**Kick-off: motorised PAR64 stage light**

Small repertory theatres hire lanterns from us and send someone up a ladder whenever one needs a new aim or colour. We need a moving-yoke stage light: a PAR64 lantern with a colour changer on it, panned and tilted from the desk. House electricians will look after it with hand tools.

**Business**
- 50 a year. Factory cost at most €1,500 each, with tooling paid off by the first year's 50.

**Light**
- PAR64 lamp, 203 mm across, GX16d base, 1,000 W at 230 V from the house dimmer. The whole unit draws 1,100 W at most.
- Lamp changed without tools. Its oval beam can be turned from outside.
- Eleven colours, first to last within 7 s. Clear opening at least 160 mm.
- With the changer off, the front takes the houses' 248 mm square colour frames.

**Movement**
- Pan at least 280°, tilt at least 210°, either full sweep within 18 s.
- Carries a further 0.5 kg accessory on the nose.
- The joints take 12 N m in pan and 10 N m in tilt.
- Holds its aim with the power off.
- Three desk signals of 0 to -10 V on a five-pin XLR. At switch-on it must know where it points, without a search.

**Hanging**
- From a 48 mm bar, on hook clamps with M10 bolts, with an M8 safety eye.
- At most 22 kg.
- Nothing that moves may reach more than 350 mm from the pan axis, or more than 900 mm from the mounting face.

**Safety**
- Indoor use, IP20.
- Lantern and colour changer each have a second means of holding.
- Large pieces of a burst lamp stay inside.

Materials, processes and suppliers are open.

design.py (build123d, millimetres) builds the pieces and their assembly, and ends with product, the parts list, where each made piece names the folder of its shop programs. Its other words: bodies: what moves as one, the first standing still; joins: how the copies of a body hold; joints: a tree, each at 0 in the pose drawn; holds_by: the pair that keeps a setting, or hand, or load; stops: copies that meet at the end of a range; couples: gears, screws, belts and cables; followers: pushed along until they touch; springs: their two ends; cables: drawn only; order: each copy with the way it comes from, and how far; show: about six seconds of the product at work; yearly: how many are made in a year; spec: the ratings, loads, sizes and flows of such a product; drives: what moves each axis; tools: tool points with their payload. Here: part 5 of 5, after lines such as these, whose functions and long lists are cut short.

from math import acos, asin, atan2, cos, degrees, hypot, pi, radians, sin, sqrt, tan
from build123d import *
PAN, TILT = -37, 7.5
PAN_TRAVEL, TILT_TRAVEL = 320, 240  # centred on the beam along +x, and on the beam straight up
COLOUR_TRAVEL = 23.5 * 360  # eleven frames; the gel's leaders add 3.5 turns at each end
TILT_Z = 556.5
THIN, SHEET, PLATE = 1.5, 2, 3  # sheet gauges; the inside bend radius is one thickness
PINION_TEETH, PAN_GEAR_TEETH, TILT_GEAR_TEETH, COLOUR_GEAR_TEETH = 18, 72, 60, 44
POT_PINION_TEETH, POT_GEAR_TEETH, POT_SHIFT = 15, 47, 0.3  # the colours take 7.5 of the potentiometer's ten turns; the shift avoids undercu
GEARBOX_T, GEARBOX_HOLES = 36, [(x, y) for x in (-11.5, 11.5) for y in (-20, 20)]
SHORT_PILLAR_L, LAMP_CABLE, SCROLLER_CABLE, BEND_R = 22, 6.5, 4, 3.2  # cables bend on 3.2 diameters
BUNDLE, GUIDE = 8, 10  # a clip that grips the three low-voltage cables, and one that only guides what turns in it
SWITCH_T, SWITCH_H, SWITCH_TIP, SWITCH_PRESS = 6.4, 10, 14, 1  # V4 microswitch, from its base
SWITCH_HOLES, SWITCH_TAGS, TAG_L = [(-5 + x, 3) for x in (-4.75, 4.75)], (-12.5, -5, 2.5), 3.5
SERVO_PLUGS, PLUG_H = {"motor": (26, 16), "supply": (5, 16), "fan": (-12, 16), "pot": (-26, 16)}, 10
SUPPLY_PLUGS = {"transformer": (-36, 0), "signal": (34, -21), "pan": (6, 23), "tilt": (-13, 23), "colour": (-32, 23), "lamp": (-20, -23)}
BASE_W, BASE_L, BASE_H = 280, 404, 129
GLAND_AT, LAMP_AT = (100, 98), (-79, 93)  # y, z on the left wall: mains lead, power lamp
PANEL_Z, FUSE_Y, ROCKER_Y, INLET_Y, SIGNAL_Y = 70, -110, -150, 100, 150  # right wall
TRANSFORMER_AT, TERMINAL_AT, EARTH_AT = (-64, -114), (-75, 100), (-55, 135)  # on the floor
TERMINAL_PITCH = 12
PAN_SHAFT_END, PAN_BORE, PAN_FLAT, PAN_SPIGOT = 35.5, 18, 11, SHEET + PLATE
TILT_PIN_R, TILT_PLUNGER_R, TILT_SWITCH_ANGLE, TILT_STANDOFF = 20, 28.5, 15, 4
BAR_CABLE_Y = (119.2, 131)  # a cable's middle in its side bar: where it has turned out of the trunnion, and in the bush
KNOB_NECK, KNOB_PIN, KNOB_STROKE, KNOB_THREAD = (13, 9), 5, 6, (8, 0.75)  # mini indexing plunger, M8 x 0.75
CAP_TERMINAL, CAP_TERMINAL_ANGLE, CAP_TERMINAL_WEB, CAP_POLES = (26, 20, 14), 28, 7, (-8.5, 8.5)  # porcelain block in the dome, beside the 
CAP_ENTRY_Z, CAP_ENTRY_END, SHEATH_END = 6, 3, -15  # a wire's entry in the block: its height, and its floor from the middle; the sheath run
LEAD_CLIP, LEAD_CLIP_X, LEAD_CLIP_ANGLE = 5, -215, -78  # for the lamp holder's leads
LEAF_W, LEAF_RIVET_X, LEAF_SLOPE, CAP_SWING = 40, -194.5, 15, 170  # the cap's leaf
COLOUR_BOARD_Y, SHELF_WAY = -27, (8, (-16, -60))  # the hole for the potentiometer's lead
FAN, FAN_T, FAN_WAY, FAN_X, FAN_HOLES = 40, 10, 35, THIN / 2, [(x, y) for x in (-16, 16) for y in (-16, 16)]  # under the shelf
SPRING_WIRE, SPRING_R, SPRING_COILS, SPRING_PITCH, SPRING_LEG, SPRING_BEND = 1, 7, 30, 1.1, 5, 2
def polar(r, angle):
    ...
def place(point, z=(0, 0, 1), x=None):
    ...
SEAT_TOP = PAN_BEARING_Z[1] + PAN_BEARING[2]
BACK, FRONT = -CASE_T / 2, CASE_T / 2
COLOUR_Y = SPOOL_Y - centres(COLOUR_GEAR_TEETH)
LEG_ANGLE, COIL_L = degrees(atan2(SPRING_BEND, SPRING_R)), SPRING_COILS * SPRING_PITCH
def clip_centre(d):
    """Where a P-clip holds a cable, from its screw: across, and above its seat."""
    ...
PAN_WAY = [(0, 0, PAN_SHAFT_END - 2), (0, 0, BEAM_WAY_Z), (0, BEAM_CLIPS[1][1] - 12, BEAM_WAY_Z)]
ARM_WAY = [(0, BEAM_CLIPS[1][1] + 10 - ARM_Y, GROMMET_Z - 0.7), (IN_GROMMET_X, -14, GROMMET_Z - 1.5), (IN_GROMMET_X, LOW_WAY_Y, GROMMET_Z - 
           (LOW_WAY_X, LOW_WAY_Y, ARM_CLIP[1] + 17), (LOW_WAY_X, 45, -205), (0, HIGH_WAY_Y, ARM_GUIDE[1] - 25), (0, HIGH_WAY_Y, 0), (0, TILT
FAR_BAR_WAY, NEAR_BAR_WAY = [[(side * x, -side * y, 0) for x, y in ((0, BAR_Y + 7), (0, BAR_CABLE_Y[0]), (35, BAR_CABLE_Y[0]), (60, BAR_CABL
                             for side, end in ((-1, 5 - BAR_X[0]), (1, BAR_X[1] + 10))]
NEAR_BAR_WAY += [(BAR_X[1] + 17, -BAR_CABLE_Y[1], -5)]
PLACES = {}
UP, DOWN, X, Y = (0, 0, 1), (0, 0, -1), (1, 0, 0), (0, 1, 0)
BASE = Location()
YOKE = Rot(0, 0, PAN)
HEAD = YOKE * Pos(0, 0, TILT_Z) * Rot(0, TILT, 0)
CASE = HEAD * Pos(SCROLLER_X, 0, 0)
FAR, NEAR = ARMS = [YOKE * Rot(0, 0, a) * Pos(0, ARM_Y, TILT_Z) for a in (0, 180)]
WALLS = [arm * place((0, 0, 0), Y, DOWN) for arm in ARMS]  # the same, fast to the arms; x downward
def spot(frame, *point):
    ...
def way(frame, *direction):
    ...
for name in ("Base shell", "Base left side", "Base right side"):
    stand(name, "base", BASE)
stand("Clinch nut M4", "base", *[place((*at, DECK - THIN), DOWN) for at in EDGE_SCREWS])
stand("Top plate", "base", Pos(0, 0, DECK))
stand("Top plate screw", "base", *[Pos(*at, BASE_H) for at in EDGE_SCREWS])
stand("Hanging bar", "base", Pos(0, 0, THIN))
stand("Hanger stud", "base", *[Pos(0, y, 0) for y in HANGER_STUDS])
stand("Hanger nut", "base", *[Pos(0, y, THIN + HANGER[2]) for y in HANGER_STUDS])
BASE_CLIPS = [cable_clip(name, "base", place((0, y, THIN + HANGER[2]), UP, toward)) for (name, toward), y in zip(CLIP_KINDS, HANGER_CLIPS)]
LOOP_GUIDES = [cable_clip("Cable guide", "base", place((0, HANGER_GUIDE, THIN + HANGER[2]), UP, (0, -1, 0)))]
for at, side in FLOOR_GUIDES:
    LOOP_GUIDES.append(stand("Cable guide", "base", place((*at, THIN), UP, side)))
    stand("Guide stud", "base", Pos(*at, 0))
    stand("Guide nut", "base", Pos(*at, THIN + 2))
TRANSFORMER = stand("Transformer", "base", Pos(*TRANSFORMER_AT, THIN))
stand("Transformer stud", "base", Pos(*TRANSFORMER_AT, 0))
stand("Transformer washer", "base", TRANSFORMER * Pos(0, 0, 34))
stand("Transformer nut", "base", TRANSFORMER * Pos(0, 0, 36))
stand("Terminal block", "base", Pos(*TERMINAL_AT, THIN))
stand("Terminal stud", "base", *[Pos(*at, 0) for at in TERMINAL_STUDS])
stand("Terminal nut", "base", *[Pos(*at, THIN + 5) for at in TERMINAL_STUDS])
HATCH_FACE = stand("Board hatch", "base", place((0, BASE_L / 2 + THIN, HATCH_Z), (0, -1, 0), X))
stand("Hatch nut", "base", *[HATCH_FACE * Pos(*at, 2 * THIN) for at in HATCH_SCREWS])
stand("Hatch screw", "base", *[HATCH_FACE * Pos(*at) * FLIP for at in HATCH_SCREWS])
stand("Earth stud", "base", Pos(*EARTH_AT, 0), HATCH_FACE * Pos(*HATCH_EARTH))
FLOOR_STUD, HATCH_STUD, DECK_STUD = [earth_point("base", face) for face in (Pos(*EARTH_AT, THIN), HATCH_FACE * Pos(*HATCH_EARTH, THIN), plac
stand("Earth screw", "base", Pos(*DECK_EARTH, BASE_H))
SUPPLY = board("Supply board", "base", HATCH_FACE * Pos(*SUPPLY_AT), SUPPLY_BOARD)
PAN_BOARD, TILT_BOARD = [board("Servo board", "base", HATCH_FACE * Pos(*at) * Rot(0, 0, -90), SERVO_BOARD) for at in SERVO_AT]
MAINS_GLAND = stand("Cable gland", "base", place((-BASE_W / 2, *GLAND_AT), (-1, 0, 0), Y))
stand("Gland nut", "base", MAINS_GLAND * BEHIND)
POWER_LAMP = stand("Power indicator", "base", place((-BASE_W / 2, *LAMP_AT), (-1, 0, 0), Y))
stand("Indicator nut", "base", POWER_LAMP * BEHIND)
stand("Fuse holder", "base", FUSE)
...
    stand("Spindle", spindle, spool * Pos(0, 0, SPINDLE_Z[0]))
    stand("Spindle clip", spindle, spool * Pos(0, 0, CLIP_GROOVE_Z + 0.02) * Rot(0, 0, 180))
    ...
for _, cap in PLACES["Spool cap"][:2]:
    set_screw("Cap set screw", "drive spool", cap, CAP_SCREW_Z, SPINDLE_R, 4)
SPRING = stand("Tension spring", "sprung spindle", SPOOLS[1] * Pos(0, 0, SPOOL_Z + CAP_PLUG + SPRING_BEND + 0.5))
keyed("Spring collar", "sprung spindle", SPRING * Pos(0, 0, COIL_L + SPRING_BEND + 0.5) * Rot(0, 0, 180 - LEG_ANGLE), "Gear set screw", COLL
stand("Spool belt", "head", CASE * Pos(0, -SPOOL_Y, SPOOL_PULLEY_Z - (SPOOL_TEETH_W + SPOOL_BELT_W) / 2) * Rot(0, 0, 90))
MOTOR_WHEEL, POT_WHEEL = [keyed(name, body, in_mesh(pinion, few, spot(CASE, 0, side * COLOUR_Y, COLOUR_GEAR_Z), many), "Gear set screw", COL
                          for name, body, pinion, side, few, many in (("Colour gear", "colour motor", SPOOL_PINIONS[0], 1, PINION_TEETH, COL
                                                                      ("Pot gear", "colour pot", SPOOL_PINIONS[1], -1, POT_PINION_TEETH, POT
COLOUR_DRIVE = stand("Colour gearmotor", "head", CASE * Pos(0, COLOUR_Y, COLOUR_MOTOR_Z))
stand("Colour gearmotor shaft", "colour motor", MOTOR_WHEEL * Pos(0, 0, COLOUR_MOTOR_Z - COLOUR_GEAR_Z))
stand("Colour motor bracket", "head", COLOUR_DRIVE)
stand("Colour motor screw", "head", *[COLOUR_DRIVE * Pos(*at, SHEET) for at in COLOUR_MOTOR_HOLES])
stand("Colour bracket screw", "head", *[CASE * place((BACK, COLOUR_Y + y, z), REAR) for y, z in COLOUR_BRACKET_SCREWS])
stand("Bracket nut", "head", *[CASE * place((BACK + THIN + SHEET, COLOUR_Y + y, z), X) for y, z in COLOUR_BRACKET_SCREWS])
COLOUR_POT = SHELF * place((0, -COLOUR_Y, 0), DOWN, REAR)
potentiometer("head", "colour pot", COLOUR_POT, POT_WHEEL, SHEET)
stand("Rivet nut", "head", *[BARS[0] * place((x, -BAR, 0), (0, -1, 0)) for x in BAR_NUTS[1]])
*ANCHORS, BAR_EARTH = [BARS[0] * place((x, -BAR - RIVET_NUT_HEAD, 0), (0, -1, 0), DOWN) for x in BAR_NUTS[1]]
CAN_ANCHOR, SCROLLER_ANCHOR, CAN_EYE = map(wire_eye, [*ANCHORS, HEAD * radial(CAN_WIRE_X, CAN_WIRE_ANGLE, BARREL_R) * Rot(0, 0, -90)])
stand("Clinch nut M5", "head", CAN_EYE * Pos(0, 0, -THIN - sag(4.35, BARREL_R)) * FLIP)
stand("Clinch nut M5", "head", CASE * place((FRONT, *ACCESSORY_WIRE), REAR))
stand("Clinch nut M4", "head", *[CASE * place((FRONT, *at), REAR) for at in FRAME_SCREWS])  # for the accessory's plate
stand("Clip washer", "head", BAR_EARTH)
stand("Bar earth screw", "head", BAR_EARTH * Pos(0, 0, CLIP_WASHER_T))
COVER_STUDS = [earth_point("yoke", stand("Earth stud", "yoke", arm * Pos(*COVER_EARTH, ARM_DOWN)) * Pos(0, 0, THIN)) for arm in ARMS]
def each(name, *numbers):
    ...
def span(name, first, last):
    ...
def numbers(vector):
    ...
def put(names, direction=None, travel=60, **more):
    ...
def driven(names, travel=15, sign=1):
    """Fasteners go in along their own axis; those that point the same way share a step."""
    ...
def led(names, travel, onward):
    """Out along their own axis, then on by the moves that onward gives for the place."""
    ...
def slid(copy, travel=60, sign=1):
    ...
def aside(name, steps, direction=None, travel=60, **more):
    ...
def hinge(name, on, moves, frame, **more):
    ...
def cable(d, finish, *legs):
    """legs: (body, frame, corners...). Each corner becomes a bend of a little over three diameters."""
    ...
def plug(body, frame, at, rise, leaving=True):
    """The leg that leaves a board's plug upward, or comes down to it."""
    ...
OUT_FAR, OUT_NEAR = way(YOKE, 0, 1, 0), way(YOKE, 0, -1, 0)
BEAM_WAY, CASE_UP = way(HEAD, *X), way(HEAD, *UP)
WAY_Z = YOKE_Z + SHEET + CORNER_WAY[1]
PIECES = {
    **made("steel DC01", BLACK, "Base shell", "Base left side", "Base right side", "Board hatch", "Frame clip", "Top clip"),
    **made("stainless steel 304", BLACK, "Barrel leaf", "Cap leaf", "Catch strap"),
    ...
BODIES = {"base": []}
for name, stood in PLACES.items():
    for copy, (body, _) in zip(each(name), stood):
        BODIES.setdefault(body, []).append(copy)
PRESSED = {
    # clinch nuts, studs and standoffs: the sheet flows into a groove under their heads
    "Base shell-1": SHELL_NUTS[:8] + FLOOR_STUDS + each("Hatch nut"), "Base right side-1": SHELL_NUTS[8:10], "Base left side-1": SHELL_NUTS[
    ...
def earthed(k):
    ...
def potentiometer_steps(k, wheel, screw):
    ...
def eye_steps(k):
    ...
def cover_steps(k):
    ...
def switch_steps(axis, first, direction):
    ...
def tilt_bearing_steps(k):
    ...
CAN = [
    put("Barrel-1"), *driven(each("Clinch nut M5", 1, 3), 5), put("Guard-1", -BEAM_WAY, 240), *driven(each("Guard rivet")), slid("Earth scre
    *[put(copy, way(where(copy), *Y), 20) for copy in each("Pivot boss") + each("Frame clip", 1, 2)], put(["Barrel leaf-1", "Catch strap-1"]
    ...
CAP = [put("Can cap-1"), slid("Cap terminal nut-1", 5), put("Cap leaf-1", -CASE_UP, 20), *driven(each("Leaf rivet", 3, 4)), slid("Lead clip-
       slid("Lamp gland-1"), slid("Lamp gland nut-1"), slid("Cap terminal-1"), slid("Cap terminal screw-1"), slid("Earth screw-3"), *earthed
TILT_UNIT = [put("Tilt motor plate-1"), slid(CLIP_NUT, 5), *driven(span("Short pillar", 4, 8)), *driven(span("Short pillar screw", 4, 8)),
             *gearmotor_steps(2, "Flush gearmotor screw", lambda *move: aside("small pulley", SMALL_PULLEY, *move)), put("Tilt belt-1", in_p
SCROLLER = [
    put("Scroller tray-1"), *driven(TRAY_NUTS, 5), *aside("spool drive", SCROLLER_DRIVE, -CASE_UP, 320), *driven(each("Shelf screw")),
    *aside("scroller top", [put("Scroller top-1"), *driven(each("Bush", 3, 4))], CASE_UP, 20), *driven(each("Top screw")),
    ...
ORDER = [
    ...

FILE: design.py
    *aside("beam", [put("Beam floor-1"), *aside("far corner", [put("Corner bracket-1"), *driven(span("Corner nut", 1, 4), 5)], UP),
                    *aside("near corner", [put("Corner bracket-2"), *driven(span("Corner nut", 5, 8), 5)], UP), *driven(each("Corner rivet")), slid("Earth screw-2"), *earthed(4),
                    *driven(span("Short pillar", 1, 3)), *driven(span("Short pillar screw", 1, 3))], UP),
    put("Flange plate-1", UP), *driven(each("Flange screw")), put(["Bundle clip-2", "Lamp cable clip-2", "Sleeve clip-1"], UP), *driven(span("Cable clip screw", 4, 6)),
    *aside("drive arm", [put("Drive arm-1"), *driven(each("Lid nut", 1, 2), 5), *driven(["Earth stud-3", "Guide stud-4"], 15, -1), *earthed(5), *tilt_bearing_steps(1),
                         *aside("jack", [put("Jack bracket-1"), slid("Jack nut-1", 5)], OUT_FAR), *driven(each("Jack rivet"))], OUT_FAR),
    *driven(span("Arm screw", 1, 4)),
    *aside("can", CAN, OUT_NEAR, 80),
    *aside("idle arm", [put("Idle arm-1"), *driven(each("Lid nut", 3, 4), 5), *driven(each("Switch standoff"), 10, -1), *tilt_bearing_steps(2), put("Stop pin-1", OUT_NEAR, 25),
                        *switch_steps("Tilt", 3, OUT_NEAR)], OUT_NEAR), *driven(span("Arm screw", 5, 8)), *driven(each("Arm grommet")),
    *driven(each("Trunnion spacer"), 45), slid("Tilt finger-1"), slid("Tilt flange-1"), *aside("tilt drive", TILT_UNIT, OUT_FAR), *driven(each("Tilt motor screw")),
    slid("Tilt pulley-1"), slid("Tilt gear-1"), *driven(each("Tilt set screw"), 12), *driven(each("Tilt lock nut"), 30),
    *aside("jack screw", [put("Jack screw-1"), slid("Jack lock nut-1", 20, -1)], UP, 15),
    slid("Guide pillar-1"), *driven(each("Sleeve clip", 2, 3), 40), *driven(each("Cable clip screw", 7, 8), 40), put("Pan sleeve-1", in_place="threaded"), put("Arm sleeve-1", in_place="threaded"),
    *aside("tilt potentiometer", [put("Potentiometer bracket-2"), *driven(each("Bracket nut", 3, 4), 5), *potentiometer_steps(2, "Pinion-2", "Gear set screw-2")], OUT_NEAR), *led(each("Potentiometer bracket screw", 3, 4), 10, lambda at: [(0, 0, -120), way(YOKE, -300, 0, 0)]),
    put("Beam lid-1", path=[[0, 0, 20], numbers(way(YOKE, 100, 0, 0))]), *driven(each("Lid screw")), *driven(each("Beam side")), *driven(each("Beam screw")),
    *cover_steps(1), *cover_steps(2), *driven(each("Cover screw")),
    put("Lamp-1", -BEAM_WAY), put("Lamp ring-1", -BEAM_WAY, 130), put("Lamp holder-1", -BEAM_WAY, 20),
    *aside("cap", CAP, -BEAM_WAY, 150), slid("Hinge rivet-1", 35), put(["Catch sleeve-1", "Catch knob-1"], CASE_UP, 20),
    *aside("scroller", SCROLLER, CASE_UP, 330), *aside("top clip", [put("Top clip-1"), put("Clip pad-2", -CASE_UP, 20)], CASE_UP, 20), slid("Clip washer-1"), slid("Top clip screw-1"),
    *eye_steps(1), put(["Scroller plug-1", "Plug boot-1"], -BEAM_WAY, 25),
]

# Electrics
#   mains 230 V, 0.5 A: lead, gland, terminal block, fuse, switch, transformer. The switch cuts every drive; there is no stop button.
#   18 V AC, 5.5 A: transformer to the supply board.
#   24 V DC, unregulated (up to 30 V at rest), 3.3 A with all motors at their limit, fused at 4 A: supply board to the three servo boards and the power indicator. Each servo board makes its own 5 V.
#   signals, 0 to -10 V: five-pin socket to the supply board, and from there one with each 24 V feed, with a return core of its own (the scroller's XLR has all four).
#     Each board clamps its command inside the trimmed travel, whose low end lies at -0.5 V. From 0 to -0.3 V it switches its bridge off, so an axis without a signal stays where it is.
#     A window on each wiper, 0.25 to 4.75 V, switches the bridge off: at an open wiper or potentiometer lead, and half a turn before the potentiometer's stops.
#   pan, tilt and colour motors (0.6 A, limited to 1.1 A): each on the pulsed bridge of its own servo board, behind a resettable fuse that opens on a stall.
#   limit switches: two in series with the pan motor and two with the tilt motor; the colour motor's plug links those pins, and the window stops it with a turn of leader left.
#   potentiometers: each on a screened lead to its servo board.
#   plugs: JST VH on the supply leads, Molex Micro-Fit 3.0 on the motor leads and JST XH on the others, so that a motor lead cannot change places with another
#   fan, 24 V 0.04 A: on the colour board behind a dropping resistor, always on. It draws air through the scroller's back and blows it up both faces of the gel.
#   lamp, 230 V 4.4 A from an outside dimmer: its own fused inlet, then torsion cable (three extra-flexible 0.75 mm2 silicone cores, laid loose in a glass-silicone
#     sheath, 180 C, rated 180 degrees a metre) to the cap's gland. Short cores go on to a porcelain block; only the holder's 450 C leads can reach the lamp.
#   twist: only the two Lamp cable clips, the two Bundle clips and the cap's gland grip a cable; the guides and the sleeving let it turn.
#     Lamp cable: 160 degrees of pan in 950 mm (168 a metre), 120 degrees of tilt in 685 mm to the far bar's bush (175 a metre).
#     Low-voltage cables (torsion cable, rated 360 degrees a metre): 160 degrees of pan in 530 mm (302 a metre).
#   earth: stud on the floor to the lamp inlet, the hatch, the top plate, the beam, the drive arm and both arm covers; the lamp cable's earth core to the cap,
#     and silicone leads past the hinge to the barrel, and from there to the far side bar.
LIVE, NEUTRAL, EARTH, SHEATH, SCREENED = "brown plastic", "blue plastic", "green plastic", "black rubber", "grey plastic"
HOT_LIVE, HOT_NEUTRAL, HOT_EARTH, MICA = "brown rubber", "blue rubber", "green rubber", "white rubber"
POLES = [TERMINAL_AT[0] + k * TERMINAL_PITCH for k in (-1, 0, 1)]
POLE_Y, POLE_Z, WALL_X = TERMINAL_AT[1] + 11, THIN + 10, BASE_W / 2
POT_LEADS = [("base", PAN_POT, (13, -1.2), (0, -1)), ("yoke", TILT_POT, (14, 0), (1, 0)), ("head", COLOUR_POT, (13, 1.2), (0.1, 1))]  # the middle tag, and the way its lead leaves
IN_SHAFT = {name: polar(5.95, angle) for name, angle in (("colour", 240), ("tilt", 198), ("pot", 160), ("earth", 20))}  # round the lamp cable's sleeve
IN_BUNDLE = {"colour": ((1.9, -0.7), (-1.8, -0.9)), "tilt": ((-0.6, 2.2), (2, -0.8)), "pot": ((-1.8, -1.5), (0, 2.3))}  # in the base's clips, and in the beam's
BUNDLE_ENTRY = {"tilt": 18, "colour": 30, "pot": 48}  # how far before the first clip each comes down into the bundle
IN_GROMMET = {"earth": (2, 5), "motor": (4.5, -2), "colour": (-1, -4.5), "pot": (4.5, -1), "tilt": (-4, 2.5), "return": (3.5, 4), "cover": (-5.5, -2.5)}
COMMON, CLOSED = SWITCH_TAGS[0], SWITCH_TAGS[-1]
TILT_WIRE_Y = TILT_STANDOFF + SWITCH_T / 2


def through_clip(body, frame, size, *along, offset=(0, 0)):
    across, high = clip_centre(size)
    return (body, frame, *[(across + offset[0], y, high + offset[1]) for y in along])


def through_pan(name):
    """One cable of the bundle: from its clip on the hanging bar, round the loop on the floor, up the shaft, and through its clip in the beam."""
    (u, v), above = IN_BUNDLE[name]
    *_, high = through_clip("yoke", YOKE_CLIPS[0], BUNDLE, 0, offset=above)
    return (through_clip("base", BASE_CLIPS[0], BUNDLE, -BUNDLE_ENTRY[name], 22 - u, offset=(u, v)), through_clip("base", LOOP_GUIDES[3], GUIDE, -32 - u, 32 + u, offset=(u, v)),
            ("base", BASE, (-50, -24 - u, 12 + v)), ("base", YOKE, (*IN_SHAFT[name], 21), (*IN_SHAFT[name], PAN_SHAFT_END + 5)),
            ("yoke", YOKE, (*IN_SHAFT[name], spot(YOKE_CLIPS[0], *high).Z)), through_clip("yoke", YOKE_CLIPS[0], BUNDLE, -20, 12, offset=above))


def through_grommet(name, *along):
    x, z = IN_GROMMET[name]
    return ("yoke", YOKE, *[(x, y, WAY_Z + z) for y in along])


def tag(switch, x, *beyond):
    """The tip of a switch's tag, and points from there on."""
    return [spot(switch, x, -TAG_L, 0) + offset for offset in (Vector(), *beyond)]


CABLES = [
    # mains
    cable(6.5, SHEATH, ("base", BASE, (-330, 332, 3.3), (-262, 315, 3.3), (-212, 228, 55), (-178, *GLAND_AT), (-106, *GLAND_AT), (-88, 58, 60), (POLES[1], 60, POLE_Z), (POLES[1], POLE_Y - 22, POLE_Z))),
    cable(2.2, LIVE, ("base", BASE, (POLES[0], POLE_Y, POLE_Z), (POLES[0], POLE_Y + 14, POLE_Z), (-126, POLE_Y + 14, 24), (-126, -184, 50), (90, -184, 50), (90, FUSE_Y, PANEL_Z), (WALL_X - 34, FUSE_Y, PANEL_Z))),
    cable(2.2, LIVE, ("base", BASE, (WALL_X - 28, FUSE_Y - 5, PANEL_Z), (WALL_X - 28, ROCKER_Y + 3.5, PANEL_Z), (WALL_X - 17, ROCKER_Y + 3.5, PANEL_Z))),
    cable(2.2, LIVE, ("base", BASE, (WALL_X - 17, ROCKER_Y - 3.5, PANEL_Z), (105, ROCKER_Y - 3.5, PANEL_Z), (100, -176, 62), (TRANSFORMER_AT[0], -176, 28), (TRANSFORMER_AT[0], TRANSFORMER_AT[1] - 46, 28))),
    cable(2.2, NEUTRAL, ("base", BASE, (POLES[1], POLE_Y, POLE_Z), (POLES[1], POLE_Y + 21, POLE_Z), (-129, POLE_Y + 21, 18), (-129, -64, 20), (-105, -91, 20))),
    # earth
    cable(2.2, EARTH, ("base", BASE, (POLES[2], POLE_Y, POLE_Z), (POLES[2], POLE_Y + 10, POLE_Z)), ("base", FLOOR_STUD, (0, -3, 4))),
    cable(2.2, EARTH, ("base", FLOOR_STUD, (3, 0, 4), (25, -3, 12)), ("base", BASE, (30, 122, 26), (100, 120, 52), (100, INLET_Y + 8, PANEL_Z + 12), (WALL_X - 23, INLET_Y, PANEL_Z + 8))),
    cable(2.2, EARTH, ("base", FLOOR_STUD, (2, 2, 6), (25, 25, 16)), ("base", HATCH_STUD, (-30, -1, 22), (-3, 0, 4))),
    cable(2.2, EARTH, ("base", FLOOR_STUD, (2.5, -2.5, 7), (10, -25, 22)), ("base", BASE, (-75, 55, 116), (-50, -55, 116), (45, -42, 116), (70, -15, 118)), ("base", DECK_STUD, (0, 0, 6.5))),
    cable(2.2, EARTH, ("base", FLOOR_STUD, (3, -1, 9), (25, -35, 34)), ("base", BASE, (14, 50, 27), (22, 5, 27)), ("base", YOKE, (*IN_SHAFT["earth"], 27), (*IN_SHAFT["earth"], PAN_SHAFT_END + 5)),
          ("yoke", YOKE, (*IN_SHAFT["earth"], 169), (5.6, 50, 169)), ("yoke", BEAM_STUD, (0, -3, 4))),
    cable(2.2, EARTH, ("yoke", BEAM_STUD, (3, 1, 4), (14, 20, 12), (12, 55, 30)), through_grommet("earth", 145, 172), ("yoke", ARM_STUD, (3, 0, 4))),
    cable(2.2, EARTH, ("yoke", ARM_STUD, (0, 3, 4), (0, 25, 8)), ("yoke", FAR, (-25, 12, -392), (-20, 56, -394), (22, 56, -394)), ("yoke", COVER_STUDS[0], (0, 3, 4))),
    cable(2.2, EARTH, ("yoke", BEAM_STUD, (-3, 0, 4), (-22, 4, 12), (-22, -180, 16)), through_grommet("cover", -142, -172), ("yoke", NEAR, (6, 24, -394), (-20, 32, -394), (-20, 56, -394), (22, 56, -394)),
          ("yoke", COVER_STUDS[1], (0, 3, 4))),
    cable(2.2, HOT_EARTH, ("head", BAR_EARTH, (4.8, 0, 1.2), (35, 0, 2)), ("head", HEAD, (-112, *polar(112, -42))), ("head", BARREL_SCREW, (0, -22, 8), (0, -3.8, 1.2))),
    cable(2.2, HOT_EARTH, ("cap", CAP_GLAND, (0, 1.4, SHEATH_END), (0, 1.4, SHEATH_END - 11)), ("cap", CAP_STUD, (-18, 0, 6), (-3, 0, 4))),
    cable(2.2, HOT_EARTH, ("cap", CAP_SCREW, (3.8, 0, 1.2), (10, 0, 17)), ("head", BARREL_SCREW, (-32, 0, 19.5), (-14, 0, 7), (-3.8, 0, 1.2))),
    # supply and signals
    cable(4, SHEATH, ("base", BASE, (TRANSFORMER_AT[0] + 46, TRANSFORMER_AT[1], 28), (46, -114, 18), (46, 80, 14), (24, 118, 62)), plug("base", SUPPLY, SUPPLY_PLUGS["transformer"], 45, False)),
    cable(2.2, SHEATH, plug("base", SUPPLY, SUPPLY_PLUGS["lamp"], 50), ("base", BASE, (44, 128, 114), (-108, 128, 114), (-108, -60, 108), (-108, *LAMP_AT), (16 - WALL_X, *LAMP_AT))),
    cable(4, SCREENED, ("base", BASE, (WALL_X - 20, SIGNAL_Y, PANEL_Z), (100, SIGNAL_Y, PANEL_Z)), plug("base", SUPPLY, SUPPLY_PLUGS["signal"], 34, False)),
    cable(3.5, SHEATH, plug("base", SUPPLY, SUPPLY_PLUGS["pan"], 34), plug("base", PAN_BOARD, SERVO_PLUGS["supply"], 34, False)),
    cable(3.5, SHEATH, plug("base", SUPPLY, SUPPLY_PLUGS["tilt"], 20), ("base", BASE, (15, 160, 104), (-35, 160, 102)), plug("base", TILT_BOARD, SERVO_PLUGS["supply"], 24, False)),
    # pan: limit switches, motor, potentiometer
    cable(4, SHEATH, plug("base", PAN_BOARD, SERVO_PLUGS["motor"], 55), ("base", BASE, (-58, 50, 100), (-52, -45, 104)), ("base", BASE, *tag(PAN_SWITCHES[1], COMMON, Vector(0, 0, 26))[::-1])),
    cable(3.5, SHEATH, ("base", BASE, *tag(PAN_SWITCHES[0], COMMON, Vector(0, 0, 22)), (85, -68, 101), (85, -68, 28), (50, -35, 28)),
          ("base", PAN_MOTOR, (-47, 135, -GEARBOX_T / 2), (-22, 135, -GEARBOX_T / 2), (-22, 103, -GEARBOX_T / 2))),
    cable(3, SCREENED, plug("base", PAN_BOARD, SERVO_PLUGS["pot"], 70), ("base", BASE, (-5, 75, 106)), ("base", PAN_POT, (13, -30, -10), (13, -1.2, -10))),
    # tilt: through the pan shaft to the limit switches in the near arm, and back across the beam to the motor; potentiometer
    cable(3.5, SHEATH, plug("base", TILT_BOARD, SERVO_PLUGS["motor"], 50), *through_pan("tilt"), through_grommet("tilt", -142, -186),
          ("yoke", WALLS[1], (250, -17, TILT_WIRE_Y), (60, -17, TILT_WIRE_Y)), ("yoke", BASE, *tag(TILT_SWITCHES[1], COMMON))),
    cable(3.5, SHEATH, ("yoke", BASE, *tag(TILT_SWITCHES[0], COMMON)), ("yoke", WALLS[1], (60, 17, TILT_WIRE_Y), (250, 17, TILT_WIRE_Y)), through_grommet("return", -180, -140),
          ("yoke", YOKE, (24, -112, WAY_Z), (24, 112, WAY_Z)), through_grommet("motor", 140, 200), ("yoke", TILT_DRIVE, (-12, 99, -GEARBOX_T / 2))),
    cable(3, SCREENED, plug("base", TILT_BOARD, SERVO_PLUGS["pot"], 45), ("base", BASE, (-46, 126, 40)), *through_pan("pot"), through_grommet("pot", -142, -200),
          ("yoke", YOKE, (0, -200, 470), (0, -200, TILT_Z - 53))),
    # lamp: its service loop goes round the floor in three guides; the loop under the cap lets that swing open
    cable(LAMP_CABLE, SHEATH, ("base", BASE, (WALL_X - 23, INLET_Y, PANEL_Z + 2), (62, INLET_Y, PANEL_Z + 2), (30, 122, 24)), through_clip("base", BASE_CLIPS[1], LAMP_CABLE, 45, -18),
          ("base", BASE, (28, 3, 10), (26, -45, 8)), through_clip("base", LOOP_GUIDES[1], GUIDE, -40, 22), through_clip("base", LOOP_GUIDES[0], GUIDE, 52, -85),
          through_clip("base", LOOP_GUIDES[2], GUIDE, 69, -26), ("base", BASE, (0, -55, 17), (0, 0, 15.5), (0, 0, PAN_SHAFT_END + 5)),
          ("yoke", YOKE, *PAN_WAY[1:]), through_clip("yoke", YOKE_CLIPS[1], LAMP_CABLE, -5, 5), ("yoke", FAR, *ARM_WAY), ("head", HEAD, *FAR_BAR_WAY, (-180, BAR_CABLE_Y[1], 0), (-196, 124, -84)),
          ("cap", HEAD, (-234, 66, -119)), ("cap", CAP_GLAND, (0, 0, 31), (0, 0, SHEATH_END))),
    # in the cap: the cable's cores to the porcelain block, and the holder's leads from there through the clip, long enough for the open cap
    *[cable(2.2, finish, ("cap", CAP_GLAND, (-side, -0.7, SHEATH_END), (-side, -0.7, SHEATH_END - 13 - side)), ("cap", CAP_BLOCK, (x, 20 + 2 * side, CAP_ENTRY_Z), (x, CAP_ENTRY_END, CAP_ENTRY_Z)))
      for finish, x, side in zip((HOT_LIVE, HOT_NEUTRAL), CAP_POLES, (-1.2, 1.2))],
    *[cable(2.2, MICA, ("cap", CAP_BLOCK, (x, -CAP_ENTRY_END, CAP_ENTRY_Z), (x, -32 + side, CAP_ENTRY_Z)), through_clip("cap", CAP_CLIP, LEAD_CLIP, -9, 9, offset=(side, 0)),
            ("cap", HEAD, (-226 - side, -28, -86)), ("head", HEAD, (-250 - side, -66, -40), (-276 - side, -56, -14), (-276 - side, -26, -56), (-276 - side, 0, -50), (-276 - side, 0, -24)))
      for x, side in zip(CAP_POLES, (1.2, -1.2))],
    # scroller
    cable(SCROLLER_CABLE, SHEATH, plug("base", SUPPLY, SUPPLY_PLUGS["colour"], 44), ("base", BASE, (-8, 116, 46)), *through_pan("colour"), through_grommet("colour", -142, -214),
          ("yoke", YOKE, (0, -214, 300), (0, -214, TILT_Z), (0, -190, TILT_Z)),
          ("head", HEAD, *NEAR_BAR_WAY[:-1], (104.6, -131, -9), (105, -131, -34), (97, -128, -49), (83, -126, -61), (61, -123, -73), (43, -120, -84), (23, -112, -105), (18, -100, -132), (28, -91, -151)),
          ("head", SOCKET, (0, 0, 72), (0, 0, 33))),
    cable(3.5, SHEATH, ("head", SOCKET, (0, 0, -20), (0, 0, -34)), ("head", CASE, (12, -60, -150)), plug("head", COLOUR_BOARD, SERVO_PLUGS["supply"], 16, False)),
    cable(3, SHEATH, plug("head", COLOUR_BOARD, SERVO_PLUGS["motor"], 12), ("head", CASE, (0, -30, -153), (2, 8, -162), (2, COLOUR_Y - 67, -162))),
    cable(3, SCREENED, plug("head", COLOUR_BOARD, SERVO_PLUGS["pot"], 14), ("head", CASE, (-16, -40, -152), (*SHELF_WAY[1], -146), (*SHELF_WAY[1], -100), (-13, -COLOUR_Y + 1.2, -100))),
    *[cable(1.2, finish, plug("head", COLOUR_BOARD * Pos(side, 0, 0), SERVO_PLUGS["fan"], 12), ("head", FAN_SEAT, (19, -6 - side, -22), (19, -9 - side, -FAN_T)))
      for finish, side in (("red plastic", 1.25), ("black plastic", -1.25))],
    # the two limit switches of an axis in series, and the motor's return core past them
    *[cable(1.2, finish, (body, BASE, *[tag(switch, x, lift)[-1] for switch in pair]))
      for body, pair, up in (("base", PAN_SWITCHES, Vector(UP)), ("yoke", TILT_SWITCHES, OUT_NEAR)) for finish, x, lift in ((LIVE, CLOSED, 0 * up), (NEUTRAL, COMMON, 1.7 * up))],
    # the cores of each screened lead that go on to the ends of the track
    *[cable(1.2, finish, (body, frame, *[(x + u * out, y + v * out, z if out < 10 else -10) for out in (12, 5, 0)]))
      for body, frame, (x, y), (u, v) in POT_LEADS for finish, z in ((LIVE, -5), (NEUTRAL, -15))],
    # safety wires from the scroller and from the can, each to its own anchor on the far side bar
    cable(2, "steel", ("head", SAFETY_EYE, (23, 0, 2.3), (36, 0, 2.3), (36, 0, 40)), ("head", SCROLLER_ANCHOR, (90, 0, 2.3), (23, 0, 2.3))),
    cable(2, "steel", ("head", CAN_EYE, (23, 0, 2.3), (45, 0, 2.3)), ("head", CAN_ANCHOR, (42, 0, 2.3), (23, 0, 2.3))),
]

product = {
    "name": "Robocan Mk2 moving-yoke PAR can with colour scroller",
    "yearly": 50,
    "pieces": PIECES,
    "bodies": BODIES,
    "joins": [[copy, host, "press"] for host, pressed in PRESSED.items() for copy in pressed]
    + [[f"Base {side} side-1", "Base shell-1", "weld"] for side in ("left", "right")]
    + [[f"Rivet nut-{k}", f"Side bar-{1 + (k in (3, 4))}", "crimp"] for k in range(1, 8)] + [["Clip pad-1", "Frame clip-3", "glue"], ["Clip pad-2", "Top clip-1", "glue"]]
    + [[held, clip, "clamp"] for held, clip in zip(("Pan sleeve-1", "Arm sleeve-1", "Arm sleeve-1"), each("Sleeve clip"))]
    + [["Hinge rivet-1", "Barrel leaf-1", "stake"]]  # its tail is peened over the outer knuckle
    + [[f"Leaf rivet-{k}", "Barrel leaf-1" if k < 3 else "Cap leaf-1", "stake"] for k in range(1, 5)]  # heads on the soft wall, tails upset on the stainless leaf
    + [["Mains switch-1", "Base right side-1", "snap"], ["Scroller plug-1", "Scroller socket-1", "snap"], ["Lamp ring-1", "Barrel-1", "snap"]],

    "joints": [
        hinge("pan", "base", "yoke", Pos(0, 0, SEAT_TOP), range=[-PAN_TRAVEL / 2 - PAN, PAN_TRAVEL / 2 - PAN]),
        hinge("tilt", "yoke", "head", HEAD * place((0, 0, 0), Y), range=[-90 - TILT_TRAVEL / 2 - TILT, -90 + TILT_TRAVEL / 2 - TILT]),
        hinge("colour", "head", "drive spool", SPOOLS[0], range=[-COLOUR_TRAVEL / 2, COLOUR_TRAVEL / 2]),
        hinge("pan motor", "base", "pan motor", PAN_MOTOR), hinge("pan pot", "base", "pan pot", PAN_PINION),
        hinge("tilt motor", "yoke", "tilt motor", TILT_DRIVE), hinge("tilt pot", "yoke", "tilt pot", TILT_POT),
        hinge("colour motor", "head", "colour motor", MOTOR_WHEEL), hinge("colour pot", "head", "colour pot", POT_WHEEL),
        hinge("sprung spindle", "head", "sprung spindle", SPOOLS[1]),
        hinge("gel tension", "sprung spindle", "sprung spool", SPOOLS[1], range=[-360, 270]),  # from slack to wound up, with the gel at either end
        {"name": "catch", "type": "slide", "on": "head", "moves": "catch", "at": numbers(CATCH.position), "axis": numbers(CASE_UP), "range": [0, KNOB_STROKE], "holds_by": ["Catch knob-1", "Catch sleeve-1"]},
        hinge("cap", "head", "cap", CAP_HINGE, range=[0, CAP_SWING], after={"catch": KNOB_STROKE}, holds_by=["Catch knob-1", "Can cap-1"]),
        *[{"name": body, "type": "slide", "on": on, "moves": body, "at": numbers(spot(frame, 0, SWITCH_TIP, 0)), "axis": numbers(way(frame, 0, -1, 0)), "range": [0, 3.3]}
          for (on, _), (body, frame) in zip(PLACES["Limit switch"], PLACES["Switch plunger"])],
    ],
    "stops": [{"joint": "cap", "at": CAP_SWING, "between": ["Can cap-1", "Cap buffer-1"]}],
    "couples": [
        {"follows": "pan motor", "drive": "pan", "between": ["Pan motor pulley-1", "Pan pulley-1"], "belt": "Pan belt-1"},
        {"follows": "pan pot", "drive": "pan", "ratio": -PAN_GEAR_TEETH / PINION_TEETH, "between": ["Pinion-1", "Pan gear-1"]},
        {"follows": "tilt motor", "drive": "tilt", "between": ["Tilt motor pulley-1", "Tilt pulley-1"], "belt": "Tilt belt-1"},
        {"follows": "tilt pot", "drive": "tilt", "ratio": -TILT_GEAR_TEETH / PINION_TEETH, "between": ["Pinion-2", "Tilt gear-1"]},
        {"follows": "colour motor", "drive": "colour", "ratio": -PINION_TEETH / COLOUR_GEAR_TEETH, "between": ["Colour gear-1", "Pinion-3"]},
        {"follows": "sprung spindle", "drive": "colour", "between": ["Spool pulley-2", "Spool pulley-1"], "belt": "Spool belt-1"},
        {"follows": "colour pot", "drive": "sprung spindle", "ratio": -POT_PINION_TEETH / POT_GEAR_TEETH, "between": ["Pot gear-1", "Pot pinion-1"]},
    ],
    "springs": [{"copy": "Tension spring-1", "from": ["sprung spool", numbers(spot(SPRING, SPRING_R, SPRING_BEND, -SPRING_BEND - SPRING_LEG))],
                 "to": ["sprung spindle", numbers(spot(SPRING, SPRING_R, -SPRING_BEND, COIL_L + SPRING_BEND + SPRING_LEG))]}],
    "followers": [{"joint": body, "between": [copy, "Striker pin-1" if body.startswith("pan") else "Tilt finger-1"], "toward": -1}
                  for copy, (body, _) in zip(each("Switch plunger"), PLACES["Switch plunger"])],
    "drives": [  # the worms hold the load without power; the peak is set by the servo boards' current limit
        {"joint": "pan", "by": ["Gearmotor-1", "Gearmotor shaft-1"], "rated": 6, "peak": 12, "speed": 21.6},
        {"joint": "tilt", "by": ["Gearmotor-2", "Gearmotor shaft-2"], "rated": 5, "peak": 10, "speed": 25.2},
        {"joint": "colour", "by": ["Colour gearmotor-1", "Colour gearmotor shaft-1"], "rated": 0.2, "peak": 0.4, "speed": 1410},
    ],
    "tools": [{"on": "Scroller front-1", "at": numbers(spot(CASE, FRONT + THIN, 0, 0)), "payload_kg": 0.5}],
    "cables": CABLES,
    "order": ORDER,
    "show": [
        {"light": True, "seconds": 0.4},
        {"move": {"pan": -70, "tilt": -45}, "seconds": 1.4},
        {"move": {"colour": 1700}, "seconds": 0.8},
        {"move": {"pan": 100, "tilt": -140}, "seconds": 2},
        {"move": {"pan": 0, "tilt": 0, "colour": 0}, "seconds": 1.8},
    ],
    "spec": {
        "grams": 16000,
        "volts": 230, "watts": 1100, "ip": 20,
        "mates": [["Hanging bar-1", "M10"]],  # hook clamps
        "loads": [{"joint": "pan", "newton_metres": 12}, {"joint": "tilt", "newton_metres": 10}],
    },
}
